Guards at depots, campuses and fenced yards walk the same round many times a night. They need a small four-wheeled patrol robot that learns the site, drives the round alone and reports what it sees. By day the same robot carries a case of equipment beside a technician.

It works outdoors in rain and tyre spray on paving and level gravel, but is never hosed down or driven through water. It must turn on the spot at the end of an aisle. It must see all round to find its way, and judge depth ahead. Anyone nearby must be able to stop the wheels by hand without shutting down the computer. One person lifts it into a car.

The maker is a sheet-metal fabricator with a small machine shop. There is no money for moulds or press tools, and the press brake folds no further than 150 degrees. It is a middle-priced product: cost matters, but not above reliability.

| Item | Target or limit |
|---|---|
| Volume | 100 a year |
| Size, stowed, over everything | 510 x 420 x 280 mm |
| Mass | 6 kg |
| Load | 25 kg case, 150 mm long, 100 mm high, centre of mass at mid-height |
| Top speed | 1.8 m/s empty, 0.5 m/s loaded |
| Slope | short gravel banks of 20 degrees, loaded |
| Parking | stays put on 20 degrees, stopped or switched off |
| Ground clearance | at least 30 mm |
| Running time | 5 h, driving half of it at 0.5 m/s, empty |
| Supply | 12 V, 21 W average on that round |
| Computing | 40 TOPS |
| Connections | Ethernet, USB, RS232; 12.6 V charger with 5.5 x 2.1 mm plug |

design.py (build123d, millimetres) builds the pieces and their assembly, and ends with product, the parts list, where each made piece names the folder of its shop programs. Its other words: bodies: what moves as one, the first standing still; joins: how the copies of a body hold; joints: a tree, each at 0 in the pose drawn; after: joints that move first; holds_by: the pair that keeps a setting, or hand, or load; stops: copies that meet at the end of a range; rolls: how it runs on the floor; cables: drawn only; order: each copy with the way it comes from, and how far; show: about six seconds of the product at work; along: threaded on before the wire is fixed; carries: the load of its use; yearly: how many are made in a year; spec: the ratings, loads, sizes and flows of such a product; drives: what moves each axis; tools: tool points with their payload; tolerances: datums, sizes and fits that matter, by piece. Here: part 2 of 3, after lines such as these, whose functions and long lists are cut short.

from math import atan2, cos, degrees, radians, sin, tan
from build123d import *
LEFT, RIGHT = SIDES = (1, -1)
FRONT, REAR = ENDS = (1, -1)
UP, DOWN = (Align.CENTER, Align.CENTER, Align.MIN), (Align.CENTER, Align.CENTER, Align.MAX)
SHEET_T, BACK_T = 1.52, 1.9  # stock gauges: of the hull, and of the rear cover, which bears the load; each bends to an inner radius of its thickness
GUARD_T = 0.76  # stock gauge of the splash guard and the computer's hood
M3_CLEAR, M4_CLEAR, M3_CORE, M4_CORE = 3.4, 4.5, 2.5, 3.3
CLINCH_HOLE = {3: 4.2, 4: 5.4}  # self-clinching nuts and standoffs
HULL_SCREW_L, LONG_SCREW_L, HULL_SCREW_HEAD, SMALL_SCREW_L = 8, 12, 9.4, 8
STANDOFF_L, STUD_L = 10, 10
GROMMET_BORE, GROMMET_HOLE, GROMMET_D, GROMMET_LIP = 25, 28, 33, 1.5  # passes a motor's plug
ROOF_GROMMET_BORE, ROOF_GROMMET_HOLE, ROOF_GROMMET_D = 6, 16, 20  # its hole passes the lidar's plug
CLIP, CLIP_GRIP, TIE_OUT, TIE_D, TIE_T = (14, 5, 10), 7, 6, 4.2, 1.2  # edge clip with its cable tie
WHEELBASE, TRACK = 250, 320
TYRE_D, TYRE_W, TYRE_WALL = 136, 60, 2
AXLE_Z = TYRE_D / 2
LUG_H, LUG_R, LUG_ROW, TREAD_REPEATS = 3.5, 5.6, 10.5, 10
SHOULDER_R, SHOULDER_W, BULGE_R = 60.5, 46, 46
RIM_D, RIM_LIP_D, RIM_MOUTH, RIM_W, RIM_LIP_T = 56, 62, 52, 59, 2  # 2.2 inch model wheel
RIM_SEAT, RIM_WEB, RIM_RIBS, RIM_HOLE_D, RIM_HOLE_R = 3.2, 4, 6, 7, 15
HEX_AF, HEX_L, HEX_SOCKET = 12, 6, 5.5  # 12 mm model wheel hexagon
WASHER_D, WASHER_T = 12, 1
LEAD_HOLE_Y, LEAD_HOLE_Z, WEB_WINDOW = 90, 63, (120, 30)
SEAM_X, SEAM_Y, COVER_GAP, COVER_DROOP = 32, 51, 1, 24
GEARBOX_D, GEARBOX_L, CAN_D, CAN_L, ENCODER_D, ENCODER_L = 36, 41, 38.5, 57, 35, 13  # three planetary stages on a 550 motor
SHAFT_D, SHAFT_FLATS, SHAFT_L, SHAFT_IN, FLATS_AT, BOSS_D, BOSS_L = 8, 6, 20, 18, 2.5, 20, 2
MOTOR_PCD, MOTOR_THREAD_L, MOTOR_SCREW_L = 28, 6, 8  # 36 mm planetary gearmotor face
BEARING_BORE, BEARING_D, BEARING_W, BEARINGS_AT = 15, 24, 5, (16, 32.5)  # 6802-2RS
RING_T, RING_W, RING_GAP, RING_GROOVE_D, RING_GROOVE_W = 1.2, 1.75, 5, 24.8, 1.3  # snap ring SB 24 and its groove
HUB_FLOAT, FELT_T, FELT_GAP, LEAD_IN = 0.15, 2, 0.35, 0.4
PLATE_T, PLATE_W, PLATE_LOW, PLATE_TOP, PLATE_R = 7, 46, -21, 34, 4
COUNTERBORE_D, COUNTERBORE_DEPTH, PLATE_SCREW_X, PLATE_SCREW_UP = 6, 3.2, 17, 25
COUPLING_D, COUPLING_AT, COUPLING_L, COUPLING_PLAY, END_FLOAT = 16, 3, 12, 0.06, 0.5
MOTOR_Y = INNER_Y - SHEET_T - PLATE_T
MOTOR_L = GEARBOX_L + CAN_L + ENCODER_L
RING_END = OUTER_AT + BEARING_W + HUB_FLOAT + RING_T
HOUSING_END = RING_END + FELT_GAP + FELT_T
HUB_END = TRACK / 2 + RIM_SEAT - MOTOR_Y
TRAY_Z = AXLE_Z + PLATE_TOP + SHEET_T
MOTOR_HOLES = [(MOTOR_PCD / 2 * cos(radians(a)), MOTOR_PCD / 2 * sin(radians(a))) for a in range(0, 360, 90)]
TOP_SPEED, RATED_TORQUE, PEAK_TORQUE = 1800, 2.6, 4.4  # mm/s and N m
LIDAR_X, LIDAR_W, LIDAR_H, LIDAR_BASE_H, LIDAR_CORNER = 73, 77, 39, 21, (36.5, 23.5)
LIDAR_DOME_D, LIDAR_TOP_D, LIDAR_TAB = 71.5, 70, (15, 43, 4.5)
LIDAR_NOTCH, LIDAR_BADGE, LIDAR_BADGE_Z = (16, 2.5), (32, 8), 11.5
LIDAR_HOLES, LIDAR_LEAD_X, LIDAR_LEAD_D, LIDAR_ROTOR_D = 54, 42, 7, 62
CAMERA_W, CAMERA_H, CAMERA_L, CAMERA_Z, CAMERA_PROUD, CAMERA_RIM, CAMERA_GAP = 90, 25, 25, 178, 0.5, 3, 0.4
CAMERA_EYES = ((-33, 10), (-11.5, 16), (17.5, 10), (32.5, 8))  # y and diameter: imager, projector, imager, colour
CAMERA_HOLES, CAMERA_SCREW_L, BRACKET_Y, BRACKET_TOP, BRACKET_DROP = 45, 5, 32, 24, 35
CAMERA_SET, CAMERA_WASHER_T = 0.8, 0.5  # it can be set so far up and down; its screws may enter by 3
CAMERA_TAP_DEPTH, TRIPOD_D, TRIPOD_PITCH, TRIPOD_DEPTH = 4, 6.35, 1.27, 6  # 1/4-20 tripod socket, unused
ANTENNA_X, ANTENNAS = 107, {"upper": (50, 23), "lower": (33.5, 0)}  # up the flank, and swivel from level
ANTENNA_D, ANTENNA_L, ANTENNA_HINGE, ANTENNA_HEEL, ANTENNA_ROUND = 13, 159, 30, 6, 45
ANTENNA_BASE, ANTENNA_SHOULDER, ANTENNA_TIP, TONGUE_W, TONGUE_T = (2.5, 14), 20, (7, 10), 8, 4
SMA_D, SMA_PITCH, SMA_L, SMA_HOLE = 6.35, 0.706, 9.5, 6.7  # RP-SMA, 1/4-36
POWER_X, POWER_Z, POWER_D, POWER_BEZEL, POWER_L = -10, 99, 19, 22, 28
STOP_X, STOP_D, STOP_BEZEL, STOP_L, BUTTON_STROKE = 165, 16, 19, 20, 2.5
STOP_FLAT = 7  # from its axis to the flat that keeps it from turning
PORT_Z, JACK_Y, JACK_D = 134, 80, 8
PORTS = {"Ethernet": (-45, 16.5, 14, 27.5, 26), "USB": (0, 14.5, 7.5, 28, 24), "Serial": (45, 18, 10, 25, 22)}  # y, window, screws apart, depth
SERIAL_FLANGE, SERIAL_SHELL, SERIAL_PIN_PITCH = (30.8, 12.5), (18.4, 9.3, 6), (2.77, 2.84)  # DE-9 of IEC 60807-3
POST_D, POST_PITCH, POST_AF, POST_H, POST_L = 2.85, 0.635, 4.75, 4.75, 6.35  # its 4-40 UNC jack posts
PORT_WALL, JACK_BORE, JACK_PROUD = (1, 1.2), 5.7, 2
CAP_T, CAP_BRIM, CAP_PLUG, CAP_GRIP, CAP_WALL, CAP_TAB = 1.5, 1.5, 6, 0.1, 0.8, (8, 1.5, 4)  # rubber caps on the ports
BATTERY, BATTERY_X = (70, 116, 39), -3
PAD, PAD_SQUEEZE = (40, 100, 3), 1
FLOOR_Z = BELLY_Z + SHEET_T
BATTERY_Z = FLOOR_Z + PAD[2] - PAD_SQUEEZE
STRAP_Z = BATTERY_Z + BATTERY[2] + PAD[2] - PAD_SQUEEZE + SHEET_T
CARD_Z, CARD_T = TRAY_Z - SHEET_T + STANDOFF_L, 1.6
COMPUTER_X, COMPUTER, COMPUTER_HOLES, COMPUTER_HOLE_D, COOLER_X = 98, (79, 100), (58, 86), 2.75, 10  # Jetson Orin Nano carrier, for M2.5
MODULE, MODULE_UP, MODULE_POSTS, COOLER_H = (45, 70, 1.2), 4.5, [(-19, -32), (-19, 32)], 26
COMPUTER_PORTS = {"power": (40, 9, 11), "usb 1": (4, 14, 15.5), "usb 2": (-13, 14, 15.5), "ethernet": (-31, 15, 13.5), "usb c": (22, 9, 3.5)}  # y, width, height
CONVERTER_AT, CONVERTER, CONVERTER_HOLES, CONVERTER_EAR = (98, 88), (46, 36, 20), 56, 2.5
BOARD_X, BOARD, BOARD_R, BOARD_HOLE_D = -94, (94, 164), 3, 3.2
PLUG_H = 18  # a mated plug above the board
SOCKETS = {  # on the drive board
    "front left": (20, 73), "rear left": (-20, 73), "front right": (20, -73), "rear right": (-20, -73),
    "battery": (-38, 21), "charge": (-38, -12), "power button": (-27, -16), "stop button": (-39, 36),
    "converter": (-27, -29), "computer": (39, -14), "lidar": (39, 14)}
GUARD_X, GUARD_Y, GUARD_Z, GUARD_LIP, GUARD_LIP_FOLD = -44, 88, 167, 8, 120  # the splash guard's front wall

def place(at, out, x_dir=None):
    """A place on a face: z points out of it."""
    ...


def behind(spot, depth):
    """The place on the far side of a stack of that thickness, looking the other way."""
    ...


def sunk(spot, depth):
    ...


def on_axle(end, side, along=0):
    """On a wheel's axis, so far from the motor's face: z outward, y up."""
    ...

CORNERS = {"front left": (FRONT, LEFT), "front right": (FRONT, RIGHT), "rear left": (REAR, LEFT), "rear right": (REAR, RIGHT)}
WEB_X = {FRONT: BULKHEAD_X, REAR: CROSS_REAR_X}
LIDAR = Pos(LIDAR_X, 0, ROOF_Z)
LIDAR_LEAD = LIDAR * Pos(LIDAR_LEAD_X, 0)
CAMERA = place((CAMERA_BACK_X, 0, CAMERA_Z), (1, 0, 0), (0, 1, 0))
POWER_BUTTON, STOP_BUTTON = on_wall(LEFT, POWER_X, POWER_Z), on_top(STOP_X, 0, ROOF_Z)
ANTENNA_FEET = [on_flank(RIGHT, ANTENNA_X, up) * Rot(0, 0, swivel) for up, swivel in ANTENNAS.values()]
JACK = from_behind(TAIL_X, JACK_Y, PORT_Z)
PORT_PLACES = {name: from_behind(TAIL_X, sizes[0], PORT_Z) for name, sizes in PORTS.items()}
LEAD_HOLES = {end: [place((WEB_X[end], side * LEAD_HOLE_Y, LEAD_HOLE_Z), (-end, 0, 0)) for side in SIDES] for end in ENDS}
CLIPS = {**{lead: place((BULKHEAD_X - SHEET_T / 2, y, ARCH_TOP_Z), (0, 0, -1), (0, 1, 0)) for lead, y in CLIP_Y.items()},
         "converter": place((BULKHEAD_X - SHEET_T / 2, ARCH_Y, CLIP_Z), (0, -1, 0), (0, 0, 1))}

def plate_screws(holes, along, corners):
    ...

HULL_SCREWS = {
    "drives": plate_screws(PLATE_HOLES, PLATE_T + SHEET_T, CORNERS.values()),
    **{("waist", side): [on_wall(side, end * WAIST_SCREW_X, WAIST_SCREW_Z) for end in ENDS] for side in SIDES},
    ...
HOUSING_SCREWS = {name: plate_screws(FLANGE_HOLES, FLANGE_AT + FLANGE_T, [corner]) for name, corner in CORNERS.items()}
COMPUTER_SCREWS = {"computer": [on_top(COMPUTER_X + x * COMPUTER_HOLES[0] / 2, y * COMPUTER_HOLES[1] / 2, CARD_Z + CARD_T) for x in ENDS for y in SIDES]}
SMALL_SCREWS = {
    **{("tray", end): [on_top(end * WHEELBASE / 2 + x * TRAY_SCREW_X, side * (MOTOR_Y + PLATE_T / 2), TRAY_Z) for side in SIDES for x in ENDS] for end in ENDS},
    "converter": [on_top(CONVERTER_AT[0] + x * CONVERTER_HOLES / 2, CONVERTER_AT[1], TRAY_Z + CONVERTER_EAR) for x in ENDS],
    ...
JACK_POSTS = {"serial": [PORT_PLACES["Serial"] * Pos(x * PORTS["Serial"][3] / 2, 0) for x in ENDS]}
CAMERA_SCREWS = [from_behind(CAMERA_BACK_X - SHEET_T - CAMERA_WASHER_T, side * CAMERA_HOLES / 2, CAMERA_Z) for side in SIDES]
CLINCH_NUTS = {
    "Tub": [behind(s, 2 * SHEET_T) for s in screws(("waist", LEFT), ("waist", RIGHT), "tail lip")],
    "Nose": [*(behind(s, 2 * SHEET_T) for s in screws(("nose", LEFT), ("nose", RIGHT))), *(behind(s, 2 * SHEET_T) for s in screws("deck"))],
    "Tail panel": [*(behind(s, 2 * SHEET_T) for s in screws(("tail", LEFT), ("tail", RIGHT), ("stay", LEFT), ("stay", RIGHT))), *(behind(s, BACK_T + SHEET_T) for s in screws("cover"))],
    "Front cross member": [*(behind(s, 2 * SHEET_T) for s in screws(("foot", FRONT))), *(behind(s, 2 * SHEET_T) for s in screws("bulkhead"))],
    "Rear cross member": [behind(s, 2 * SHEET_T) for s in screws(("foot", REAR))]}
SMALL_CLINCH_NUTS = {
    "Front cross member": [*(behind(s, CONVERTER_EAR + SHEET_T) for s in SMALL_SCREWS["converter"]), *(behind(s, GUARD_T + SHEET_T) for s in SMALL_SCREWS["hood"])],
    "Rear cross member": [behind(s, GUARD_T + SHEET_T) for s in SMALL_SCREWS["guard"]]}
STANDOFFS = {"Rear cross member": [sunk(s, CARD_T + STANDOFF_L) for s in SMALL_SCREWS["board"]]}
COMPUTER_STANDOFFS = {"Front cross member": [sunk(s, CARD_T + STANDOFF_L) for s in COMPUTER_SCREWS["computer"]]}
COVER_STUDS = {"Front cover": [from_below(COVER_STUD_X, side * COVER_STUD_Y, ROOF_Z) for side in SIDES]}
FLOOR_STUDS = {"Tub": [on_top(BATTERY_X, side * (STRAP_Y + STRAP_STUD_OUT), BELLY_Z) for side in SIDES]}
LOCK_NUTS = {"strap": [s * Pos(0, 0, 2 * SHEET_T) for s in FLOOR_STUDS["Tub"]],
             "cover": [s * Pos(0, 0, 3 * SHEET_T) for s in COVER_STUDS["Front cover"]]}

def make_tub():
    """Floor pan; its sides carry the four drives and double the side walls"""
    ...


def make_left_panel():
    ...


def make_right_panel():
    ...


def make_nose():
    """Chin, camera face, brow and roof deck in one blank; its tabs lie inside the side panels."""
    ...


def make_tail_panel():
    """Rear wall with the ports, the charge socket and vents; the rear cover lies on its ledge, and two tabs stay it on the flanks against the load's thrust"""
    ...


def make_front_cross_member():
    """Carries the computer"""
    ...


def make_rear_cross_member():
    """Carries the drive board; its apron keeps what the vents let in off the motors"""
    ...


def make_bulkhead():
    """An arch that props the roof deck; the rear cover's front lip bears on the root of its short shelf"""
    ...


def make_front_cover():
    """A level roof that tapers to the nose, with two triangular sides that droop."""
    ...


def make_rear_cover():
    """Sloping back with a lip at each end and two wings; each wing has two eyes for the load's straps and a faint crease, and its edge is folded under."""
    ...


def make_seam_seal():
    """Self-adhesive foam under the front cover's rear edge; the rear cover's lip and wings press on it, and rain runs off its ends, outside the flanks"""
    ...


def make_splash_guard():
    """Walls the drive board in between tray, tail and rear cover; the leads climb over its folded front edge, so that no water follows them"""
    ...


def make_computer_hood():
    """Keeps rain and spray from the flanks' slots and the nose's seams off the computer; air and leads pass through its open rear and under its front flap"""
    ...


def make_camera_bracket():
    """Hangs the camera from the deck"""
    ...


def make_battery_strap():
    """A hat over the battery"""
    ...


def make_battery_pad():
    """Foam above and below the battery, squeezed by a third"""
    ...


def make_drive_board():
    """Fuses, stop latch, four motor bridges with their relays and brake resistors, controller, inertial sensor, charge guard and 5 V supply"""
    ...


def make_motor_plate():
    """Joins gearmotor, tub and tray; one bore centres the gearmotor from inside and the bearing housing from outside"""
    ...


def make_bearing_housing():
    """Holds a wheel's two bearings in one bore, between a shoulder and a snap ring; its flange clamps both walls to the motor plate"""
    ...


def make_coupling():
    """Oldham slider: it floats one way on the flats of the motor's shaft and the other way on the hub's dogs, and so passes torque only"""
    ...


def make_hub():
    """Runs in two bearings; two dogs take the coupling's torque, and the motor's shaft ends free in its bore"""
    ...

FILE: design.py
def ring(bore, outside, high):
    with BuildPart() as part:
        with BuildSketch():
            Circle(outside / 2)
            Circle(bore / 2, mode=Mode.SUBTRACT)
        extrude(amount=high)
    return part.part


def make_felt_ring():
    """Wipes the hub in front of the outer bearing"""
    return ring(BEARING_BORE, BEARING_D - 0.1, FELT_T)


# ================================================================ bought units
def turned(*profile):
    """A round part from its section, as pairs of diameter and height."""
    with BuildPart() as part:
        with BuildSketch(Plane.XZ):
            Polygon(*[(d / 2, z) for d, z in profile], align=None)
        revolve(axis=Axis.Z)
    return part.part


def make_snap_ring():
    """Has no lugs, and so bears on the outer bearing's outer ring only"""
    with BuildPart() as clip:
        with BuildSketch():
            Circle(RING_GROOVE_D / 2)
            Circle(RING_GROOVE_D / 2 - RING_W, mode=Mode.SUBTRACT)
            Rectangle(RING_GAP, RING_GROOVE_D, align=(Align.CENTER, Align.MIN), mode=Mode.SUBTRACT)
        extrude(amount=RING_T)
    return clip.part


def make_gearmotor():
    """Planetary gearbox, motor can and encoder"""
    with BuildPart() as motor:
        for d, top, length in ((GEARBOX_D, 0, GEARBOX_L), (CAN_D, -GEARBOX_L, CAN_L), (ENCODER_D, -GEARBOX_L - CAN_L, ENCODER_L)):
            with Locations((0, 0, top)):
                Cylinder(d / 2, length, align=DOWN)
        fillet(motor.edges().sort_by(Axis.Z)[0], 1.5)
        Cylinder(BOSS_D / 2 - 0.02, BOSS_L, align=UP)
        Hole(SHAFT_D / 2 + 0.01, SHAFT_IN)
        with Locations(*MOTOR_HOLES):
            Hole(3 / 2, MOTOR_THREAD_L)
    return motor.part


def make_gearmotor_shaft():
    """The output shaft with its two flats"""
    with BuildPart() as shaft:
        with Locations((0, 0, -SHAFT_IN)):
            Cylinder(SHAFT_D / 2 - 0.01, SHAFT_IN + SHAFT_L, align=UP)
        with Locations(*[(0, side * (SHAFT_FLATS + SHAFT_D) / 2, FLATS_AT) for side in SIDES]):
            Box(SHAFT_D, SHAFT_D, SHAFT_L, align=UP, mode=Mode.SUBTRACT)
        chamfer(shaft.edges().group_by(Axis.Z)[-1], LEAD_IN)
    return shaft.part


def tyre_section(inset):
    """The carcass without its lugs, or the room that lies so far inside it."""
    crown, side, bead = TYRE_D / 2 - LUG_H - inset, TYRE_W / 2 - inset, RIM_W / 2 - RIM_LIP_T - inset
    shoulder, waist = (SHOULDER_R - inset, SHOULDER_W / 2 - inset / 2), (RIM_LIP_D / 2, bead + RIM_LIP_T - 0.5)
    with BuildSketch(Plane.XZ) as section:
        with BuildLine():
            tread = ThreePointArc((shoulder[0], -shoulder[1]), (crown, 0), shoulder)
            for way in SIDES:
                flip = lambda p: (p[0], way * p[1])
                Spline(flip(shoulder), flip((BULGE_R, side)), flip(waist), tangents=(flip(tuple(tread % 1)), flip((-1, -0.15))))
                Polyline(flip(waist), flip((waist[0], bead)), flip((RIM_D / 2, bead)))
            Line((RIM_D / 2, -bead), (RIM_D / 2, bead))
        make_face()
    return section.sketch


def lug_outline(points):
    """A tread block with two, three or four points and hollow sides."""
    waist, sweep = {2: (2.2, 6), 3: (2.6, 8), 4: (3.3, 6)}[points]
    with BuildSketch() as outline:
        Circle(LUG_R) if points > 2 else Rectangle(LUG_R + 1, 2 * LUG_R - 1)
        with PolarLocations(waist + sweep, points):
            Circle(sweep, mode=Mode.SUBTRACT)
    return outline.sketch


def make_tyre():
    """A hollow tyre with five staggered rows of hollow blocks, and fins on its shoulders."""
    step, crown = 360 / TREAD_REPEATS, TYRE_D / 2 - LUG_H
    crown_r = ((SHOULDER_W / 2) ** 2 + (crown - SHOULDER_R) ** 2) / (2 * (crown - SHOULDER_R))
    blocks = {}
    for points in (2, 3, 4):
        with BuildPart() as block:
            extrude(Pos(0, 0, -1) * lug_outline(points), amount=LUG_H + 1)
            with Locations((0, 0, LUG_H)):
                Box(*{2: (1.6, 5), 3: (2.4, 2.4), 4: (3.6, 3.6)}[points], LUG_H / 2, align=DOWN, mode=Mode.SUBTRACT)
        blocks[points] = block.part
    with BuildPart() as fin:  # runs from the shoulder down the sidewall
        with BuildSketch(Plane.XZ):
            Polygon((BULGE_R + 2, TYRE_W / 2 - 1), (SHOULDER_R - 1.5, SHOULDER_W / 2), (SHOULDER_R + 2.5, SHOULDER_W / 2 + 1),
                    (SHOULDER_R + 0.5, TYRE_W / 2 - 0.5), (BULGE_R + 3, TYRE_W / 2 - 0.1), align=None)
        extrude(amount=1.5, both=True)
        with BuildSketch(Plane.XZ):  # its head, on the shoulder
            Polygon((SHOULDER_R - 1.5, SHOULDER_W / 2 - 2), (SHOULDER_R + 3, SHOULDER_W / 2 - 2), (SHOULDER_R + 2.6, SHOULDER_W / 2 + 2.5), (SHOULDER_R - 2.5, SHOULDER_W / 2 + 2.5), align=None)
        extrude(amount=3.5, both=True)
    pattern = [  # row, share of a repeat, points
        (0, 0, 4), (0, 0.5, 4), *((way, turn, 4) for way in SIDES for turn in (0.25, 0.75)), (2, 0, 3), (2, 0.5, 2), (-2, 0.5, 3), (-2, 0, 2)]
    lugs = [Rot(0, 0, turn * step) * Pos(crown - crown_r, 0) * Rot(0, 90 - degrees(row * LUG_ROW / crown_r), 0) * Pos(0, 0, crown_r)
            * Rot(0, 0, 90 * (points == 2) + 180 * (row < 0)) * blocks[points] for row, turn, points in pattern]
    lugs = [lug & Cylinder(TYRE_D / 2, TYRE_W, rotation=(0, 0, 180)) for lug in lugs]
    lugs += [Rot(0, 0, 0.25 * step) * fin.part, Rot(0, 0, 0.75 * step) * Rot(180, 0, 0) * fin.part]
    with BuildPart() as tyre:
        revolve(tyre_section(0), Axis.Z)
        revolve(tyre_section(TYRE_WALL), Axis.Z, mode=Mode.SUBTRACT)
        add([Rot(0, 0, k * step - 90) * lug for k in range(TREAD_REPEATS) for lug in lugs])
    return tyre.part


def make_tyre_foam():
    """The foam insert"""
    with BuildPart() as foam:
        revolve(tyre_section(TYRE_WALL), Axis.Z)
    return foam.part


def make_rim():
    """A deep dish with ribs, lightening holes and a hexagon socket."""
    bead, web_top = RIM_W / 2 - RIM_LIP_T, RIM_SEAT + RIM_WEB
    with BuildPart() as rim:
        half = [(RIM_D / 2, bead), (RIM_LIP_D / 2, bead), (RIM_LIP_D / 2, RIM_W / 2 - 0.5), (RIM_LIP_D / 2 - 0.5, RIM_W / 2), (RIM_MOUTH / 2 + 0.5, RIM_W / 2), (RIM_MOUTH / 2, RIM_W / 2 - 0.5)]
        with BuildSketch(Plane.XZ):
            Polygon(*half, (RIM_MOUTH / 2, web_top), (M4_CLEAR / 2, web_top), (M4_CLEAR / 2, RIM_SEAT - HEX_SOCKET),
                    (10, RIM_SEAT - HEX_SOCKET), (10, RIM_SEAT), (RIM_MOUTH / 2, RIM_SEAT), *[(r, -z) for r, z in half[::-1]], align=None)
        revolve(axis=Axis.Z)
        with BuildSketch(*[Plane.XZ.rotated((0, 0, (k + 0.5) * 360 / RIM_RIBS)) for k in range(RIM_RIBS)]):
            Polygon((RIM_MOUTH / 2 - 9, web_top - 1), (RIM_MOUTH / 2 + 1, web_top - 1), (RIM_MOUTH / 2 + 1, bead), (RIM_MOUTH / 2 - 1.5, bead), align=None)
        extrude(amount=0.8, both=True)
        with BuildSketch(Plane.XY.offset(RIM_SEAT)):
            RegularPolygon(HEX_AF / 2, 6, major_radius=False)
        extrude(amount=-HEX_SOCKET, mode=Mode.SUBTRACT)
        with PolarLocations(RIM_HOLE_R, RIM_RIBS):
            Hole(RIM_HOLE_D / 2)
    return rim.part


def make_lidar():
    """The scanner's base, with its motor and its cable cover."""
    (a, b), (notch, dip) = LIDAR_CORNER, LIDAR_NOTCH
    with BuildPart() as base:
        with BuildSketch() as foot:
            with BuildLine():
                for turn in range(0, 360, 90):
                    points = [Vector(p).rotate(Axis.Z, turn) for p in ((a, -b), (LIDAR_W / 2, 0), (a, b), (b, a))]
                    ThreePointArc(*points[:3])
                    Line(*points[2:])
            make_face()
            fillet(foot.vertices(), 4)
        extrude(amount=LIDAR_BASE_H)
        chamfer(base.edges().group_by(Axis.Z)[-1], 1)
        with BuildSketch(*[Plane.YZ.rotated((0, 0, turn)).offset(LIDAR_W / 2 - 3) for turn in range(45, 360, 90)]):  # the corners dip between two ramps
            Polygon((-notch / 2, LIDAR_BASE_H - dip), (notch / 2, LIDAR_BASE_H - dip), (notch / 2 + 2 * dip, LIDAR_BASE_H), (-notch / 2 - 2 * dip, LIDAR_BASE_H), align=None)
        extrude(amount=12, mode=Mode.SUBTRACT)
        with Locations((0, 0, LIDAR_BASE_H - dip)), PolarLocations(LIDAR_W / 2 + 0.5, 4, 45):  # the heads of the window's screws
            Cylinder(2, 1, align=UP)
        with Locations((0, 0, LIDAR_BASE_H - dip + 1)), PolarLocations(LIDAR_W / 2 + 0.5, 4, 45):
            Hole(0.9, 0.8)
        with BuildSketch(Plane.YZ.offset(LIDAR_W / 2)), Locations((0, LIDAR_BADGE_Z)):  # the recess for the badge
            RectangleRounded(*LIDAR_BADGE, 3)
        extrude(amount=-1.3, mode=Mode.SUBTRACT)
        with Locations((0, 0, LIDAR_BASE_H)):
            Hole(LIDAR_DOME_D / 2, 3)
            Hole(10 / 2, 12)
        with BuildSketch():
            with Locations((LIDAR_W / 2 + LIDAR_TAB[0] / 2 - 3.5, 0)):
                RectangleRounded(LIDAR_TAB[0] + 6, LIDAR_TAB[1], 1.5)
        extrude(amount=LIDAR_TAB[2])
        with Locations((LIDAR_W / 2 + LIDAR_TAB[0] / 2 - 1, 0, LIDAR_TAB[2])):
            Box(8, 28, 0.6, align=DOWN, mode=Mode.SUBTRACT)
        with Locations((LIDAR_LEAD_X, 0)):
            Cylinder(LIDAR_LEAD_D / 2, 6, align=DOWN)
        with GridLocations(LIDAR_HOLES, LIDAR_HOLES, 2, 2):
            Hole(3 / 2, 6)
    return base.part


def make_lidar_window():
    seat, brim, wall = LIDAR_BASE_H - 3, LIDAR_H - 1, 1.5
    with BuildPart() as window:
        with BuildSketch(Plane.XZ) as section:
            with BuildLine():
                ThreePointArc((1, LIDAR_H), (LIDAR_TOP_D / 4, LIDAR_H - 0.25), (LIDAR_TOP_D / 2, brim))
                Polyline((LIDAR_TOP_D / 2, brim), (LIDAR_DOME_D / 2, seat), (LIDAR_DOME_D / 2 - wall, seat), (LIDAR_TOP_D / 2 - wall, brim - wall), (0, brim - wall), (0, LIDAR_H - 0.4), (1, LIDAR_H))
            make_face()
            fillet(section.vertices().sort_by_distance((LIDAR_TOP_D / 2, brim, 0))[0], 1)
        revolve(axis=Axis.Z)
    return window.part


def make_lidar_rotor():
    """The optical head with its sending and receiving lens"""
    low, high = LIDAR_BASE_H - 2, LIDAR_H - 4
    with BuildPart() as rotor:
        with Locations((0, 0, LIDAR_BASE_H - 12)):
            Cylinder(9.95 / 2, 12, align=UP)
        with Locations((0, 0, low)):
            Cylinder(LIDAR_ROTOR_D / 2, 3, align=UP)
            Box(44, 34, high - low, align=UP)
        with Locations(*[place((22, side * 8, high - 6.5), (1, 0, 0)) for side in SIDES]):
            Hole(5, 3)
    return rotor.part


def make_camera():
    """The aluminium case, whose rim stands round the glass."""
    with BuildPart() as case:
        with BuildSketch():
            SlotOverall(CAMERA_W, CAMERA_H)
        extrude(amount=CAMERA_L)
        fillet(case.edges().filter_by(Plane.XY), 1.5)
        with BuildSketch(Plane.XY.offset(CAMERA_L)):
            SlotOverall(CAMERA_W - 2 * CAMERA_RIM, CAMERA_H - 2 * CAMERA_RIM)
        extrude(amount=-3, mode=Mode.SUBTRACT)
        with GridLocations(CAMERA_HOLES, 0, 2, 1):
            Hole(3 / 2, CAMERA_TAP_DEPTH)
        with Locations(place((0, -CAMERA_H / 2, CAMERA_L / 2), (0, -1, 0))):
            Hole(TRIPOD_D / 2, TRIPOD_DEPTH)
    return case.part


def make_camera_front():
    with BuildPart() as front:
        with BuildSketch():
            SlotOverall(CAMERA_W - 2 * CAMERA_RIM, CAMERA_H - 2 * CAMERA_RIM)
        extrude(amount=3)
        for y, d in CAMERA_EYES:
            with Locations((y, 0, 3)):
                CounterSinkHole(3, d / 2, counter_sink_angle=130)
    return front.part


def make_camera_lens():
    return turned((0, 0), (6, 0), (6, 1), (4, 1.6), (0, 1.8))


def make_antenna_socket():
    with BuildPart() as socket:
        with BuildSketch(Plane.XY.offset(-SHEET_T)):
            RegularPolygon(4, 6, major_radius=False)
        extrude(amount=-2)
        with Locations((0, 0, SMA_L)):
            Cylinder(SMA_D / 2, SMA_L + SHEET_T, align=DOWN)
        Cylinder(1.6, 10, align=DOWN)
    return socket.part


def make_antenna_nut():
    with BuildPart() as nut:
        Cylinder(ANTENNA_D / 2, 1, align=UP)
        with BuildSketch():
            RegularPolygon(4, 6, major_radius=False)
        extrude(amount=ANTENNA_BASE[0])
        Hole(SMA_D / 2)
    return nut.part


def make_antenna_base():
    low, high, d = *ANTENNA_BASE, ANTENNA_D - 0.5
    return turned((SMA_D, low), (d, low), (d, high), (5, high), (5, high - 1.5), (7.5, high - 1.5), (7.5, high - 3), (0, high - 3), (0, SMA_L + 0.5), (SMA_D, SMA_L + 0.5))


def make_antenna_knuckle():
    low = ANTENNA_BASE[1]
    with BuildPart() as knuckle:
        add(turned((0, low - 3), (7.5, low - 3), (7.5, low - 1.5), (5, low - 1.5), (5, low), (ANTENNA_D - 0.5, low), (ANTENNA_D - 2, ANTENNA_SHOULDER), (0, ANTENNA_SHOULDER)))
        with BuildSketch(Plane.XZ):
            SlotCenterPoint((0, (ANTENNA_HINGE + ANTENNA_SHOULDER) / 2), (0, ANTENNA_HINGE), TONGUE_W)
        extrude(amount=TONGUE_T / 2, both=True)
        with Locations((0, 0, ANTENNA_HINGE)):
            Cylinder(1.25, ANTENNA_D - 1, rotation=(90, 0, 0))
    return knuckle.part


def make_antenna():
    """The whip, about its hinge: round at the root, flat at the tip."""
    r, half = ANTENNA_D / 2, TONGUE_W / 2
    with BuildPart() as whip:
        with BuildSketch(Plane.YZ.offset(-ANTENNA_HEEL)):
            Circle(r)
        extrude(amount=ANTENNA_HEEL + ANTENNA_ROUND)
        fillet(whip.edges().sort_by(Axis.X)[0], 1.5)
        with Locations(place((ANTENNA_ROUND, 0, 0), (1, 0, 0))):
            Cone(r, ANTENNA_TIP[1] / 2, ANTENNA_L - ANTENNA_ROUND, align=UP)
        with BuildSketch(Plane.XZ):
            for way in SIDES:
                Polygon(*[(ANTENNA_ROUND + 2, way * r), (ANTENNA_ROUND + 40, way * (ANTENNA_TIP[0] / 2 + 0.5)), (ANTENNA_L, way * ANTENNA_TIP[0] / 2), (ANTENNA_L, way * r)][::way], align=None)
        extrude(amount=r, both=True, mode=Mode.SUBTRACT)
        with BuildSketch(*[Plane.YZ.offset(x) for x in (8, 20, 24)]):
            Circle(r)
            Circle(r - 0.4, mode=Mode.SUBTRACT)
        extrude(amount=0.8, mode=Mode.SUBTRACT)
        with BuildSketch(Plane.XZ):  # the fork's two walls stop the hinge at square and at straight
            with Locations((half, half)):
                Rectangle(2 * ANTENNA_D, 2 * ANTENNA_D, align=Align.MAX)
        extrude(amount=TONGUE_T / 2, both=True, mode=Mode.SUBTRACT)
        Cylinder(1.25, 2 * ANTENNA_D, rotation=(90, 0, 0), mode=Mode.SUBTRACT)
    return whip.part


def button(d, bezel, high, length):
    """A panel switch's body; its plunger is captive in it."""
    floor = -2 - BUTTON_STROKE - 2
    with BuildPart() as body:
        add(turned((0, -length), (d - 2, -length), (d - 2, -12), (d, -12), (d, 0), (bezel, 0), (bezel, high - 1), (bezel - 2, high), (d - 3, high),
                   (d - 3, -1), (d - 8, -1), (d - 8, -2), (d - 5, -2), (d - 5, floor), (0, floor)))
        with Locations(*[(x * 3, 0, -length) for x in ENDS]):
            Box(0.6, 2.8, 4, align=DOWN)
    return body.part


def plunger(d, *cap):
    return turned((0, -4), (d - 5.2, -4), (d - 5.2, -2), (d - 8.2, -2), (d - 8.2, BUTTON_STROKE - 1), (d - 3.2, BUTTON_STROKE - 1), *cap)


def make_power_button():
    return button(POWER_D, POWER_BEZEL, 2.5, POWER_L)


def make_power_plunger():
    return plunger(POWER_D, (POWER_D - 3.2, 2.5), (13, 2.5), (13, 2.1), (11, 2.1), (11, 2.5), (0, 2.5))


def make_stop_button():
    with BuildPart() as switch:
        add(button(STOP_D, STOP_BEZEL, 7, STOP_L))
        with Locations((STOP_FLAT, 0, 0)):
            Box(STOP_D, STOP_D, STOP_L, align=(Align.MIN, Align.CENTER, Align.MAX), mode=Mode.SUBTRACT)
    return switch.part


def make_stop_cap():
    return plunger(STOP_D, (STOP_D - 3.2, 7 + BUTTON_STROKE), (STOP_D, 7 + BUTTON_STROKE), (STOP_D, 12.5), (STOP_D - 2, 14), (STOP_D / 2, 15.2), (0, 15.5))


def hex_nut(d, flats, high):
    with BuildPart() as nut:
        with BuildSketch():
            RegularPolygon(flats / 2, 6, major_radius=False)
            Circle(d / 2, mode=Mode.SUBTRACT)
        extrude(amount=high)
    return nut.part


def make_lock_nut():
    with BuildPart() as nut:
        add(hex_nut(3, 5.5, 2.4))
        add(turned((3, 2.4), (5.2, 2.4), (4.4, 4), (3, 4)))
    return nut.part


def make_charge_socket():
    """5.5 x 2.1 barrel socket"""
    return turned((0, -13), (6.5, -13), (6.5, -8), (JACK_D, -8), (JACK_D, 0), (10, 0), (10, JACK_PROUD), (JACK_BORE, JACK_PROUD), (JACK_BORE, -7), (2, -7), (2, 0), (0, 0))


def port(name):
    """The moulded panel end of an extension lead; z = 0 is the tail's outer face"""
    _, w, h, apart, depth = PORTS[name]
    with BuildPart() as socket:
        with BuildSketch(Plane.XY.offset(-SHEET_T)):
            SlotCenterToCenter(apart, 8)
        extrude(amount=-8)
        with BuildSketch(Plane.XY.offset(-SHEET_T)):
            RectangleRounded(w + 2, h + 3, 2)
        extrude(amount=-depth)
        with BuildSketch():
            RectangleRounded(w, h, 1)
        extrude(amount=-SHEET_T)
        Box(w - 2 * PORT_WALL[0], h - 2 * PORT_WALL[1], 9, align=DOWN, mode=Mode.SUBTRACT)
        with GridLocations(apart, 0, 2, 1):
            Hole(3 / 2, SHEET_T + 8)
    return socket.part


def serial_outline(grow):
    """The D of the serial port's shell, so much larger all round."""
    with BuildSketch() as outline:
        Trapezoid(*SERIAL_SHELL[:2], 80, rotation=180)
        fillet(outline.vertices(), 3)
        if grow:
            offset(amount=grow)
    return outline.sketch


def make_serial_port():
    """A DE-9 plug whose flange lies behind the tail, and whose shell stands out through it"""
    *_, apart, depth = PORTS["Serial"]
    (w, _, high), (along, across) = SERIAL_SHELL, SERIAL_PIN_PITCH
    with BuildPart() as plug:
        with BuildSketch(Plane.XY.offset(-SHEET_T)):
            RectangleRounded(*SERIAL_FLANGE, 1)
        extrude(amount=-8)
        with BuildSketch(Plane.XY.offset(-SHEET_T)):
            RectangleRounded(w, SERIAL_FLANGE[1], 2)
        extrude(amount=-depth)
        with BuildSketch(Plane.XY.offset(-SHEET_T)):
            add(serial_outline(0))
            add(serial_outline(-0.45), mode=Mode.SUBTRACT)
            for y, pins in ((across / 2, 5), (-across / 2, 4)):
                with Locations((0, y)), GridLocations(along, 0, pins, 1):
                    Circle(0.5)
        extrude(amount=high)
        with GridLocations(apart, 0, 2, 1):
            Hole(POST_D / 2, SHEET_T + 8)
    return plug.part


def make_jack_post():
    """Holds the serial port to the tail, and takes a thumb screw of the mating socket"""
    with BuildPart() as post:
        with BuildSketch():
            RegularPolygon(POST_AF / 2, 6, major_radius=False)
        extrude(amount=POST_H)
        Cylinder(POST_D / 2, POST_L, align=DOWN)
        with Locations((0, 0, POST_H)):
            Hole(POST_D / 2, POST_H - 1)
    return post.part


def port_cap(name):
    """Plugs a port that isn't in use; its brim lies on the tail"""
    _, w, h, *_ = PORTS[name]
    with BuildPart() as cap:
        with BuildSketch():
            RectangleRounded(w + 2 * CAP_BRIM, h + 2 * CAP_BRIM, 2)
        extrude(amount=CAP_T)
        Box(w - 2 * PORT_WALL[0] + CAP_GRIP, h - 2 * PORT_WALL[1] + CAP_GRIP, CAP_PLUG, align=DOWN)
        with Locations((0, 0, CAP_T)):
            Box(*CAP_TAB, align=UP)
    return cap.part


def make_serial_cap():
    """Slips over the serial port's shell"""
    proud = SERIAL_SHELL[2] - SHEET_T
    with BuildPart() as cap:
        extrude(serial_outline(CAP_WALL), amount=proud + CAP_T)
        extrude(serial_outline(-CAP_GRIP / 2), amount=proud, mode=Mode.SUBTRACT)
        with Locations((0, 0, proud + CAP_T)):
            Box(*CAP_TAB, align=UP)
    return cap.part


def make_charge_cap():
    """Plugs the charge socket"""
    plug, brim, top = JACK_BORE + CAP_GRIP, JACK_D + 2 * CAP_BRIM, JACK_PROUD + CAP_T
    with BuildPart() as cap:
        add(turned((0, JACK_PROUD), (3, JACK_PROUD), (3, JACK_PROUD - CAP_PLUG), (plug, JACK_PROUD - CAP_PLUG), (plug, JACK_PROUD), (brim, JACK_PROUD), (brim, top), (0, top)))
        with Locations((0, 0, top)):
            Box(*CAP_TAB, align=UP)
    return cap.part


def make_battery():
    """Twelve 18650 cells in a sealed sleeve"""
    with BuildPart() as pack:
        Box(*BATTERY, align=UP)
        fillet(pack.edges().filter_by(Axis.X), 8)
    return pack.part


def module_card():
    """The processor module's board"""
    with BuildPart() as card:
        with BuildSketch(Plane.XY.offset(MODULE_UP)):
            Rectangle(*MODULE[:2])
            with Locations(*MODULE_POSTS):
                Circle(2.7 / 2, mode=Mode.SUBTRACT)
        extrude(amount=MODULE[2])
    return card.part


def make_computer():
    """The carrier board with its sockets, which face the rear, its pin header and its radio card"""
    with BuildPart() as carrier:
        with BuildSketch():
            RectangleRounded(*COMPUTER, 3)
        extrude(amount=CARD_T)
        with GridLocations(*COMPUTER_HOLES, 2, 2):
            Hole(COMPUTER_HOLE_D / 2)
        for y, w, h in COMPUTER_PORTS.values():
            with Locations((-COMPUTER[0] / 2, y, CARD_T)):
                Box(7 if abs(y) > 35 else 16, w, h, align=(Align.MIN, Align.CENTER, Align.MIN))
            with Locations((-COMPUTER[0] / 2, y, CARD_T + h / 2)):
                Box(12, w - 2, h - 2, mode=Mode.SUBTRACT)
        with Locations((0, -COMPUTER[1] / 2 + 4, CARD_T)):
            Box(50, 5, 8.5, align=UP)
        with Locations((10, -20, 0)):
            Box(30, 22, 3.5, align=DOWN)
        with Locations((COOLER_X + MODULE[0] / 2, 0, CARD_T)):  # the module's edge socket
            Box(7, MODULE[1] + 4, MODULE_UP + 3, align=UP)
        with Locations(*[(COOLER_X + x, y, CARD_T) for x, y in MODULE_POSTS]):
            Cylinder(2.2, MODULE_UP + 3, align=UP)
        with Locations((COOLER_X, 0, CARD_T)):
            add(module_card(), mode=Mode.SUBTRACT)
    return carrier.part


def make_computer_cooler():
    """The processor module under its finned sink and fan"""
    with BuildPart() as cooler:
        add(module_card())
        with Locations((0, 0, MODULE_UP)):
            Box(37, 58, COOLER_H - MODULE_UP, align=UP)
        with Locations((0, 0, 10)), GridLocations(4, 0, 9, 1):
            Box(2.4, 58, 7, align=UP, mode=Mode.SUBTRACT)
        with BuildSketch(Plane.XY.offset(COOLER_H)):
            Circle(17)
            Circle(7, mode=Mode.SUBTRACT)
            with PolarLocations(12, 7):
                Rectangle(14, 1.5, rotation=20, mode=Mode.SUBTRACT)
        extrude(amount=-10, mode=Mode.SUBTRACT)
    return cooler.part

def make_converter():
    """Feeds the computer with 19 V"""
    with BuildPart() as converter:
        Box(*CONVERTER, align=UP)
        with Locations((0, 0, CONVERTER[2])), GridLocations(0, 5, 1, 6):
            Box(CONVERTER[0], 2.5, 4, align=DOWN, mode=Mode.SUBTRACT)
        with BuildSketch():
            SlotCenterToCenter(CONVERTER_HOLES, 10)
        extrude(amount=CONVERTER_EAR)
        with GridLocations(CONVERTER_HOLES, 0, 2, 1):
            Hole(M3_CLEAR / 2)
    return converter.part


def grommet(bore, hole, d):
    low = -SHEET_T - GROMMET_LIP
    return turned((bore, low), (d, low), (d, -SHEET_T), (hole, -SHEET_T), (hole, 0), (d, 0), (d, GROMMET_LIP), (bore, GROMMET_LIP))


def make_grommet():
    """Guards a motor lead in its cross member"""
    return grommet(GROMMET_BORE, GROMMET_HOLE, GROMMET_D)


def make_roof_grommet():
    """Seals the lidar's lead in the deck, above the computer"""
    return grommet(ROOF_GROMMET_BORE, ROOF_GROMMET_HOLE, ROOF_GROMMET_D)


def make_cable_clip():
    """Bites on the sheet's edge at z = 0; its tie holds a lead clear of that edge"""
    with BuildPart() as clip:
        with Locations((0, 0, CLIP[2] - CLIP_GRIP)):
            Box(*CLIP, align=DOWN)
        with BuildSketch(Plane.XZ), Locations((0, TIE_OUT)):
            Circle(TIE_D / 2 + TIE_T)
            Circle(TIE_D / 2, mode=Mode.SUBTRACT)
        extrude(amount=CLIP[1] / 2 - 0.2, both=True)
        Box(CLIP[0], SHEET_T, CLIP_GRIP, align=DOWN, mode=Mode.SUBTRACT)
    return clip.part


def screw(d, length, head, key, depth):
    """A socket screw; head is its outline from the shank up."""
    top = head[-1][1] if head else 0
    with BuildPart() as part:
        add(turned((0, -length), (0.77 * d, -length), (d, 0.12 * d - length), (d, 0), *head, (0, top)))
        with BuildSketch(Plane.XY.offset(top)):
            RegularPolygon(key / 2, 6, major_radius=False)
        extrude(amount=-depth, mode=Mode.SUBTRACT)
    return part.part


def flanged_screw(length):
    return screw(4, length, [(HULL_SCREW_HEAD, 0), (HULL_SCREW_HEAD, 0.7), (7.2, 0.8), (5.8, 1.7), (3.4, 2.2)], 2.5, 1.5)


def button_screw(length):
    return screw(3, length, [(5.7, 0), (5.7, 0.25), (5.2, 0.66), (3.9, 1.3), (2.5, 1.65)], 2, 1.1)


def make_computer_screw():
    return screw(2.5, SMALL_SCREW_L, [(4.7, 0), (4.7, 0.21), (4.3, 0.56), (3.2, 1.1), (1.9, 1.4)], 1.5, 0.9)


def clinch_nut(d, body, high):
    return turned((d, -0.9), (CLINCH_HOLE[d], -0.9), (CLINCH_HOLE[d], 0), (body, 0), (body, high), (d, high))


def make_stud():
    """Self-clinching, flush on the outside"""
    return turned((0, 0), (3, 0), (3, STUD_L - 0.36), (2.3, STUD_L), (0, STUD_L))


# ================================================================ assembly
def every(table):
    return [spot for spots in table.values() for spot in spots]


def on_axles(along=0):
    return [on_axle(end, side, along) for end, side in CORNERS.values()]


HINGES = [foot * Pos(0, 0, ANTENNA_HINGE) for foot in ANTENNA_FEET]
WHEEL_AT = TRACK / 2 - MOTOR_Y
MOTOR_SCREW_PLACES = {name: plate_screws(MOTOR_HOLES, PLATE_T - COUNTERBORE_DEPTH, [corner]) for name, corner in CORNERS.items()}
COMPUTER_PLACE = Pos(COMPUTER_X, 0, CARD_Z)

if __name__ == "__main__":
    plate, housing, coupling, hub, felt_ring, pad = make_motor_plate(), make_bearing_housing(), make_coupling(), make_hub(), make_felt_ring(), make_battery_pad()
    motor, shaft, tyre, foam, rim = make_gearmotor(), make_gearmotor_shaft(), make_tyre(), make_tyre_foam(), make_rim()
    inner_ring, outer_ring, snap_ring, clip = ring(BEARING_BORE, 17.9, BEARING_W), ring(18.4, BEARING_D, BEARING_W), make_snap_ring(), make_cable_clip()
    washer, camera_washer = ring(4.3, WASHER_D, WASHER_T), ring(3.2, 7, CAMERA_WASHER_T)
    socket, socket_nut, base, knuckle, whip = make_antenna_socket(), make_antenna_nut(), make_antenna_base(), make_antenna_knuckle(), make_antenna()
    lens, lead_grommet, jack_post, stud, lock_nut = make_camera_lens(), make_grommet(), make_jack_post(), make_stud(), make_lock_nut()
    hull_screw, long_screw, small_screw, camera_screw = flanged_screw(HULL_SCREW_L), flanged_screw(LONG_SCREW_L), button_screw(SMALL_SCREW_L), button_screw(CAMERA_SCREW_L)
    motor_screw, computer_screw = screw(3, MOTOR_SCREW_L, [(5.5, 0), (5.5, 2.7), (5, 3)], 2.5, 1.6), make_computer_screw()
    big_nut, small_nut = clinch_nut(4, 7.9, 2), clinch_nut(3, 6.3, 1.5)
    standoff, computer_standoff = ring(3, CLINCH_HOLE[3], STANDOFF_L), ring(2.5, CLINCH_HOLE[3], STANDOFF_L)
    assembly = Compound(children=[
        Location() * make_tub(),  # Tub-1
        Location() * make_left_panel(),  # Left side panel-1
        Location() * make_right_panel(),  # Right side panel-1
        Location() * make_nose(),  # Nose-1
        Location() * make_tail_panel(),  # Tail panel-1
        Location() * make_front_cross_member(),  # Front cross member-1
        Location() * make_rear_cross_member(),  # Rear cross member-1
        Location() * make_bulkhead(),  # Bulkhead-1
        Location() * make_front_cover(),  # Front cover-1
        Location() * make_rear_cover(),  # Rear cover-1
        Location() * make_seam_seal(),  # Seam seal-1
        Location() * make_splash_guard(),  # Splash guard-1
        Location() * make_computer_hood(),  # Computer hood-1
        Location() * make_camera_bracket(),  # Camera bracket-1
        Location() * make_battery_strap(),  # Battery strap-1
        Pos(BATTERY_X, 0, FLOOR_Z) * pad,  # Battery pad-1
        Pos(BATTERY_X, 0, STRAP_Z - SHEET_T - PAD[2]) * pad,  # Battery pad-2
        Pos(BOARD_X, 0, CARD_Z) * make_drive_board(),  # Drive board-1
        *[spot * plate for spot in on_axles()],  # Motor plate
        *[spot * housing for spot in on_axles()],  # Bearing housing
        *[spot * coupling for spot in on_axles(COUPLING_AT)],  # Coupling
        *[spot * hub for spot in on_axles()],  # Hub
        *[spot * felt_ring for spot in on_axles(HOUSING_END - FELT_T)],  # Felt ring
        *[spot * motor for spot in on_axles()],  # Gearmotor
        *[spot * shaft for spot in on_axles()],  # Gearmotor shaft
        *[spot * outer_ring for along in BEARINGS_AT for spot in on_axles(along)],  # Bearing outer ring
        *[spot * inner_ring for along in BEARINGS_AT for spot in on_axles(along)],  # Bearing inner ring
        *[spot * snap_ring for spot in on_axles(RING_END - RING_T)],  # Snap ring
        *[spot * tyre for spot in on_axles(WHEEL_AT)],  # Tyre
        *[spot * foam for spot in on_axles(WHEEL_AT)],  # Tyre foam
        *[spot * rim for spot in on_axles(WHEEL_AT)],  # Rim
        *[spot * washer for spot in on_axles(HUB_END + RIM_WEB)],  # Wheel washer
        *[spot * long_screw for spot in on_axles(HUB_END + RIM_WEB + WASHER_T)],  # Wheel screw
        LIDAR * make_lidar(),  # Lidar-1
        LIDAR * make_lidar_window(),  # Lidar window-1
        LIDAR * make_lidar_rotor(),  # Lidar rotor-1
        CAMERA * make_camera(),  # Depth camera-1
        CAMERA * Pos(0, 0, CAMERA_L - 3) * make_camera_front(),  # Camera front-1
        *[CAMERA * Pos(y, 0, CAMERA_L - 3) * lens for y, _ in CAMERA_EYES],  # Camera lens
        *[foot * socket for foot in ANTENNA_FEET],  # Antenna socket
        *[foot * socket_nut for foot in ANTENNA_FEET],  # Antenna nut
        *[foot * base for foot in ANTENNA_FEET],  # Antenna base
        *[foot * knuckle for foot in ANTENNA_FEET],  # Antenna knuckle
        *[hinge * whip for hinge in HINGES],  # Antenna
        POWER_BUTTON * make_power_button(),  # Power switch-1
        POWER_BUTTON * make_power_plunger(),  # Power button-1
        behind(POWER_BUTTON, SHEET_T) * hex_nut(POWER_D, 22, 3),  # Power switch nut-1
        STOP_BUTTON * make_stop_button(),  # Stop switch-1
        STOP_BUTTON * make_stop_cap(),  # Stop button-1
        behind(STOP_BUTTON, 2 * SHEET_T) * hex_nut(STOP_D, 19, 3),  # Stop switch nut-1
        JACK * make_charge_socket(),  # Charge socket-1
        behind(JACK, SHEET_T) * hex_nut(JACK_D, 10, 2),  # Charge socket nut-1
        PORT_PLACES["Ethernet"] * port("Ethernet"),  # Ethernet port-1
        PORT_PLACES["USB"] * port("USB"),  # USB port-1
        PORT_PLACES["Serial"] * make_serial_port(),  # Serial port-1
        *[spot * jack_post for spot in every(JACK_POSTS)],  # Jack post
        PORT_PLACES["Ethernet"] * port_cap("Ethernet"),  # Ethernet cap-1
        PORT_PLACES["USB"] * port_cap("USB"),  # USB cap-1
        PORT_PLACES["Serial"] * make_serial_cap(),  # Serial cap-1
        JACK * make_charge_cap(),  # Charge cap-1
        Pos(BATTERY_X, 0, BATTERY_Z) * make_battery(),  # Battery-1
        COMPUTER_PLACE * make_computer(),  # Computer-1
        COMPUTER_PLACE * Pos(COOLER_X, 0, CARD_T) * make_computer_cooler(),  # Computer cooler-1
        Pos(*CONVERTER_AT, TRAY_Z) * make_converter(),  # Converter-1
        *[spot * lead_grommet for spot in every(LEAD_HOLES)],  # Grommet
        sunk(LIDAR_LEAD, SHEET_T) * make_roof_grommet(),  # Roof grommet-1
        *[spot * clip for spot in CLIPS.values()],  # Cable clip
        *[spot * hull_screw for spot in every(HULL_SCREWS)],  # Hull screw
        *[spot * long_screw for spot in every(HOUSING_SCREWS)],  # Housing screw
        *[spot * small_screw for spot in every(SMALL_SCREWS)],  # Small screw
        *[spot * camera_screw for spot in CAMERA_SCREWS],  # Camera screw
        *[sunk(spot, CAMERA_WASHER_T) * camera_washer for spot in CAMERA_SCREWS],  # Camera washer
        *[spot * motor_screw for spot in every(MOTOR_SCREW_PLACES)],  # Motor screw
        *[spot * computer_screw for spot in every(COMPUTER_SCREWS)],  # Computer screw
        *[spot * big_nut for spot in every(CLINCH_NUTS)],  # Clinch nut
        *[spot * small_nut for spot in every(SMALL_CLINCH_NUTS)],  # Small clinch nut
        *[spot * standoff for spot in every(STANDOFFS)],  # Standoff
        *[spot * computer_standoff for spot in every(COMPUTER_STANDOFFS)],  # Computer standoff
        *[spot * stud for spot in every(COVER_STUDS)],  # Cover stud
        *[spot * stud for spot in every(FLOOR_STUDS)],  # Floor stud
        *[spot * lock_nut for spot in every(LOCK_NUTS)],  # Lock nut
    ])


# ================================================================ product
FASTENERS = {"Hull screw": HULL_SCREWS, "Housing screw": HOUSING_SCREWS, "Small screw": SMALL_SCREWS, "Motor screw": MOTOR_SCREW_PLACES, "Computer screw": COMPUTER_SCREWS,
             "Jack post": JACK_POSTS, "Lock nut": LOCK_NUTS, "Grommet": LEAD_HOLES, "Cable clip": {"Bulkhead": CLIPS.values()}, "Clinch nut": CLINCH_NUTS,
             "Small clinch nut": SMALL_CLINCH_NUTS, "Standoff": STANDOFFS, "Computer standoff": COMPUTER_STANDOFFS, "Cover stud": COVER_STUDS, "Floor stud": FLOOR_STUDS}
CLINCHED = {"Clinch nut": 1, "Small clinch nut": 1, "Standoff": -1, "Computer standoff": -1, "Cover stud": -1, "Floor stud": -1}  # the end that each goes in from
WHEELS = list(enumerate(CORNERS, 1))


def at(spot, *shift):
    return list((spot * Pos(*shift or (0, 0, 0))).position)


def way(spot, *direction):
    return [round(v, 6) for v in Vector(at(spot, *direction or (0, 0, 1))) - spot.position]


def copies(kind, use):
    """The names and places of the fasteners of one kind that serve one use."""
    uses = [(key, spot) for key, spots in FASTENERS[kind].items() for spot in spots]
    return [(f"{kind}-{n}", spot) for n, (key, spot) in enumerate(uses, 1) if key == use]


def put(names, direction, travel):
    return {"put": [names] if isinstance(names, str) else names, "from": list(direction), "travel": travel}


def fit(kind, *uses, travel=12):
    """One step for each direction that these fasteners come from."""
    steps = {}
    for name, spot in (copy for use in uses for copy in copies(kind, use)):
        steps.setdefault(tuple(way(spot, 0, 0, CLINCHED.get(kind, 1))), []).append(name)
    return [put(names, direction, travel) for direction, names in steps.items()]


def clinched(sheet):
    """A sheet piece, with the nuts, studs and standoffs that are pressed into it."""
    return [{"put": [f"{sheet}-1"]}, *(step for kind in CLINCHED for step in fit(kind, sheet, travel=13 if kind not in ("Clinch nut", "Small clinch nut") else 4))]


def bearings(n, ring):
    """That ring of a wheel's inner and of its outer bearing."""
    return [f"Bearing {ring} ring-{k}" for k in (n, n + len(CORNERS))]


def drive_unit(n, name):
    out = Vector(0, CORNERS[name][1], 0)
    return [{"group": f"{name} drive", "steps": [{"put": [f"Motor plate-{n}"]}, put([f"Gearmotor-{n}", f"Gearmotor shaft-{n}"], -out, SHAFT_L + 3), *fit("Motor screw", name, travel=25)]},
            put(f"@{name} drive", UPWARD, 90)]


def wheel_steps(n, name):
    """The coupling goes in greased; the hub is turned until its dogs drop in."""
    out = Vector(0, CORNERS[name][1], 0)
    inner, outer = map(list, zip(bearings(n, "outer"), bearings(n, "inner")))
    return [put(f"Coupling-{n}", out, SHAFT_L),
            {"group": f"{name} hub", "steps": [{"put": [f"Hub-{n}"]}, put(inner, -out, 12), put(outer, out, 20)]},
            {"group": f"{name} axle", "steps": [{"put": [f"Bearing housing-{n}"]}, put(f"@{name} hub", out, 30), put(f"Snap ring-{n}", out, 14), put(f"Felt ring-{n}", out, 14)]},
            put(f"@{name} axle", out, SHAFT_L), *fit("Housing screw", name, travel=50),
            put([f"Rim-{n}", f"Tyre-{n}", f"Tyre foam-{n}"], out, 50), put(f"Wheel washer-{n}", out, 30), put(f"Wheel screw-{n}", out, 40)]


def panel_part(names, nut, spot):
    return [put(names, way(spot), 40), put(nut, way(spot, 0, 0, -1), 35)]


def thread(d, pitch, start, end, male=False):
    return {"male": male, "d": d, "pitch": pitch, "from": list(start), "to": list(end)}


def tapped(points, top, bottom):
    return [thread(3, 0.5, (x, y, top), (x, y, bottom)) for x, y in points]


def axial(d, pitch, top, bottom, male=False):
    return [thread(d, pitch, (0, 0, top), (0, 0, bottom), male)]


def sheet_piece(folder, finish="#1c1c1f paint"):
    return {"folder": folder, "material": "aluminium 5052-H32", "finish": finish}


def bought(name, material, finish, grams, **more):
    return {"bought": name, "material": material, "finish": finish, "grams": grams, **more}


def port_piece(name, what, d=3, pitch=0.5):
    ears = [thread(d, pitch, (x * PORTS[name][3] / 2, 0, -SHEET_T), (x * PORTS[name][3] / 2, 0, -SHEET_T - 8)) for x in ENDS]
    return bought(f"panel-mount {what} extension lead, 0.3 m", "PVC", "black plastic", 24, threads=ears)


def cable(d, finish, *points):
    """A lead through its way points; the first and the last are pairs of a point and a direction, and any other may be."""
    spots = [Vector(p[0] if len(p) == 2 else p) for p in points]
    smooth = lambda a, b, c: (c - b).normalized() * (b - a).length + (b - a).normalized() * (c - b).length
    ways = [Vector(p[1]) if len(p) == 2 else smooth(*spots[k - 1:k + 2]) for k, p in enumerate(points)]
    return {"d": d, "finish": finish, "through": [["hull", list(p), list(w.normalized())] for p, w in zip(spots, ways)]}


def above_socket(name, z, dy=0):
    return BOARD_X + SOCKETS[name][0], SOCKETS[name][1] + dy, z


def plugged(name, dy=0):
    """The end of a lead that comes down into a socket of the drive board."""
    return [(above_socket(name, CARD_Z + CARD_T + z, dy), DOWNWARD) for z in (PLUG_H, 0)]


def over_guard(y, d, direction):
    """Where a lead lies on the splash guard's folded edge."""
    return (GUARD_X + 1, y, GUARD_Z + GUARD_T / 2 + d / 2), direction


def board_lead(name, d, finish, y, *points, dy=0):
    """A lead that rises in the battery bay, crosses the splash guard at y, and arcs down to its socket."""
    x, _, _ = above_socket(name, 0)
    r, (_, _, z) = min(GUARD_X + 1 - x, 30), over_guard(y, d, REARWARD)[0]
    level = [((x + r, SOCKETS[name][1] + dy + (y - SOCKETS[name][1] - dy) / 2, z), REARWARD)] * (x + r < GUARD_X - 5)
    return cable(d, finish, *points, over_guard(y, d, REARWARD), *level, (above_socket(name, z - r, dy), DOWNWARD), *plugged(name, dy))


def computer_port(name):
    y, _, h = COMPUTER_PORTS[name.rstrip("+-")]
    stacked = {"+": 4, "-": -4}.get(name[-1], 0)
    return (COMPUTER_X - COMPUTER[0] / 2, y, CARD_Z + CARD_T + h / 2 + stacked), (1, 0, 0)


def clipped(lead):
    return at(CLIPS[lead], 0, 0, TIE_OUT), REARWARD


def port_lead(name):
    return at(PORT_PLACES[name], 0, 0, -SHEET_T - PORTS[name][4]), (1, 0, 0)


def motor_lead(name):
    """Four power cores of 0.75 mm2, and six thin ones for encoder and thermistor, through the grommet and up the battery bay to a keyed plug."""
    end, side = CORNERS[name]
    grommet = (WEB_X[end], side * LEAD_HOLE_Y, LEAD_HOLE_Z)
    start = (end * (WHEELBASE - ENCODER_D) / 2, side * (MOTOR_Y - MOTOR_L + ENCODER_L / 2), AXLE_Z)
    bay = [(6, side * 84, 76), (-4, side * 76, 106), (-13, side * 73, 143)] if end == FRONT else [
        ((-18, side * 89, 87), UPWARD), (-18, side * 84, 118), ((-18, side * 81, 146), UPWARD)]
    return board_lead(name, 6.5, "black rubber", side * (73 if end == FRONT else 81), (start, (-end, 0, 0)), ((end * 84, side * 34, AXLE_Z), (0, side, 0)),
                      (end * 76, side * 70, 65), (grommet, (-end, 0, 0)), *bay)


# The motor gives 5.8 mN m an ampere, and its three stages pass 73%: 0.30 N m an ampere at the wheel, above the 1.1 A that it takes unloaded.
GEARMOTOR = ("DC gear motor 12 V 66 W, brushed, 550 size with fan, 38.5 x 111, 71:1 steel planetary gears, 274 rpm unloaded, 2.6 N m rated at 244 rpm and 9.8 A, "
             "4.4 N m peak at 16 A, 0.15 ohm, 8 mm shaft with two flats, 64 CPR magnetic encoder, 10k thermistor, with suppression capacitors")
WHEEL = "model off-road wheel 136 x 60, 12 mm hexagon, tyre glued on"
SCANNER = "360 degree lidar scanner 5 V 2 W, 77 x 77 x 39, with brushless motor and encoder (RPLIDAR S2)"
DEPTH_CAMERA = "stereo depth camera, USB 3, 5 V 2 W, 90 x 25 x 25 (RealSense D435)"
AERIAL = "dipole antenna 2.4 and 5 GHz, RP-SMA, with friction swivel and torque hinge"
POWER_SWITCH = "latching push button switch 19 mm, 24 V 5 A, stainless, with LED ring"
STOP_SWITCH = "latching emergency stop push button switch 16 mm with locating flat, IP65, normally closed, 24 V 3 A"
COMPUTER_KIT = "computer 9 to 20 V 15 W, 40 TOPS, with heat sink, fan and radio card (Jetson Orin Nano kit)"
LONG_SCREW = bought(f"flanged button head screw M4x{LONG_SCREW_L}, stainless A2, thread lock patch (ISO 7380-2)", "stainless steel 304", "stainless steel", 1.9,
                    threads=axial(4, 0.7, 0, -LONG_SCREW_L, True))
LOCKED = "stainless A2 with thread lock patch"
WHITE, BARE, ANODISED = "#f2f2f4 paint", "aluminium", "#202124 anodised aluminium"
UPWARD, DOWNWARD, REARWARD, FORWARD = (0, 0, 1), (0, 0, -1), (-1, 0, 0), (1, 0, 0)
ANTENNA_NAMES = list(enumerate(ANTENNAS, 1))
WHEEL_SPEED = round(degrees(TOP_SPEED / AXLE_Z))
RADIO = (COMPUTER_X + 25, -20, CARD_Z - 2)
BATTERY_TOP = BATTERY_Z + BATTERY[2]
INNER_MIDDLE, OUTER_MIDDLE = (along + BEARING_W / 2 for along in BEARINGS_AT)
UNDER_COVER = [0, 80 * cos(radians(COVER_DROOP)), -80 * sin(radians(COVER_DROOP))]

product = {
    "name": "Four-wheeled security patrol robot",
    "yearly": 100,
    "pieces": {
        "Tub": sheet_piece("tub"),
        "Left side panel": sheet_piece("left_panel"),
        "Right side panel": sheet_piece("right_panel"),
        "Nose": sheet_piece("nose"),
        "Tail panel": sheet_piece("tail_panel"),
        "Bulkhead": sheet_piece("bulkhead", ANODISED),
        "Front cross member": sheet_piece("front_cross_member", ANODISED),
        "Rear cross member": sheet_piece("rear_cross_member", ANODISED),
        "Splash guard": sheet_piece("splash_guard", ANODISED),
        "Computer hood": sheet_piece("computer_hood", ANODISED),
        "Camera bracket": sheet_piece("camera_bracket", BARE),
        "Battery strap": sheet_piece("battery_strap", BARE),
        "Front cover": sheet_piece("front_cover", WHITE),
        "Rear cover": sheet_piece("rear_cover", WHITE),
        "Motor plate": {"folder": "motor_plate", "material": "aluminium 6061-T6", "finish": BARE},
        "Bearing housing": {"folder": "bearing_housing", "material": "aluminium 6061-T6", "finish": ANODISED},
        "Coupling": {"folder": "coupling", "material": "phosphor bronze", "finish": "bronze"},
        "Hub": {"folder": "hub", "material": "stainless steel 303", "finish": "stainless steel"},
        "Felt ring": {"folder": "felt_ring", "material": "felt", "finish": "grey felt"},
        "Battery pad": {"folder": "battery_pad", "material": "foam", "finish": "black foam"},
        "Seam seal": {"folder": "seam_seal", "material": "foam", "finish": "black foam"},  # closed-cell EPDM
        "Drive board": {"folder": "drive_board", "material": "FR4", "finish": "black plastic"},
        "Gearmotor": bought(GEARMOTOR, "steel", "zinc steel", 385, threads=tapped(MOTOR_HOLES, 0, -MOTOR_THREAD_L)),
        "Gearmotor shaft": bought(GEARMOTOR, "steel", "steel", 15),
        "Bearing outer ring": {"bought": "BEARING 6802"},
        "Bearing inner ring": {"bought": "BEARING 6802"},
        "Snap ring": bought("snap ring for bores SB 24, 1.2 thick, stainless", "stainless spring steel 301", "stainless steel", 1.1, flexible=True),
        "Tyre": bought(WHEEL, "rubber", "#2b2b2d rubber", 120),
        "Tyre foam": bought(WHEEL, "foam", "grey foam", 18),
        "Rim": bought(WHEEL, "PA6", "black plastic", 36),
        "Wheel washer": bought("large washer M4, 12 x 1, stainless A2 (ISO 7093)", "stainless steel 304", "stainless steel", 0.8),
        "Wheel screw": LONG_SCREW,
        "Lidar": bought(SCANNER, "aluminium A380", "#303033 paint", 135, threads=tapped([(x * LIDAR_HOLES / 2, y * LIDAR_HOLES / 2) for x in ENDS for y in SIDES], 0, 6)),
        "Lidar window": bought(SCANNER, "PC", "#0c0c10 plastic", 15),
        "Lidar rotor": bought(SCANNER, "PC", "black plastic", 40),
        "Depth camera": bought(DEPTH_CAMERA, "aluminium 6061-T6", "aluminium", 64, threads=[
            *tapped([(x * CAMERA_HOLES / 2, 0) for x in ENDS], 0, CAMERA_TAP_DEPTH),
            thread(TRIPOD_D, TRIPOD_PITCH, (0, -CAMERA_H / 2, CAMERA_L / 2), (0, TRIPOD_DEPTH - CAMERA_H / 2, CAMERA_L / 2))]),
        "Camera front": bought(DEPTH_CAMERA, "PC", "#101014 plastic", 7),
        "Camera lens": bought(DEPTH_CAMERA, "glass", "#7d8a90 plastic", 0.2),
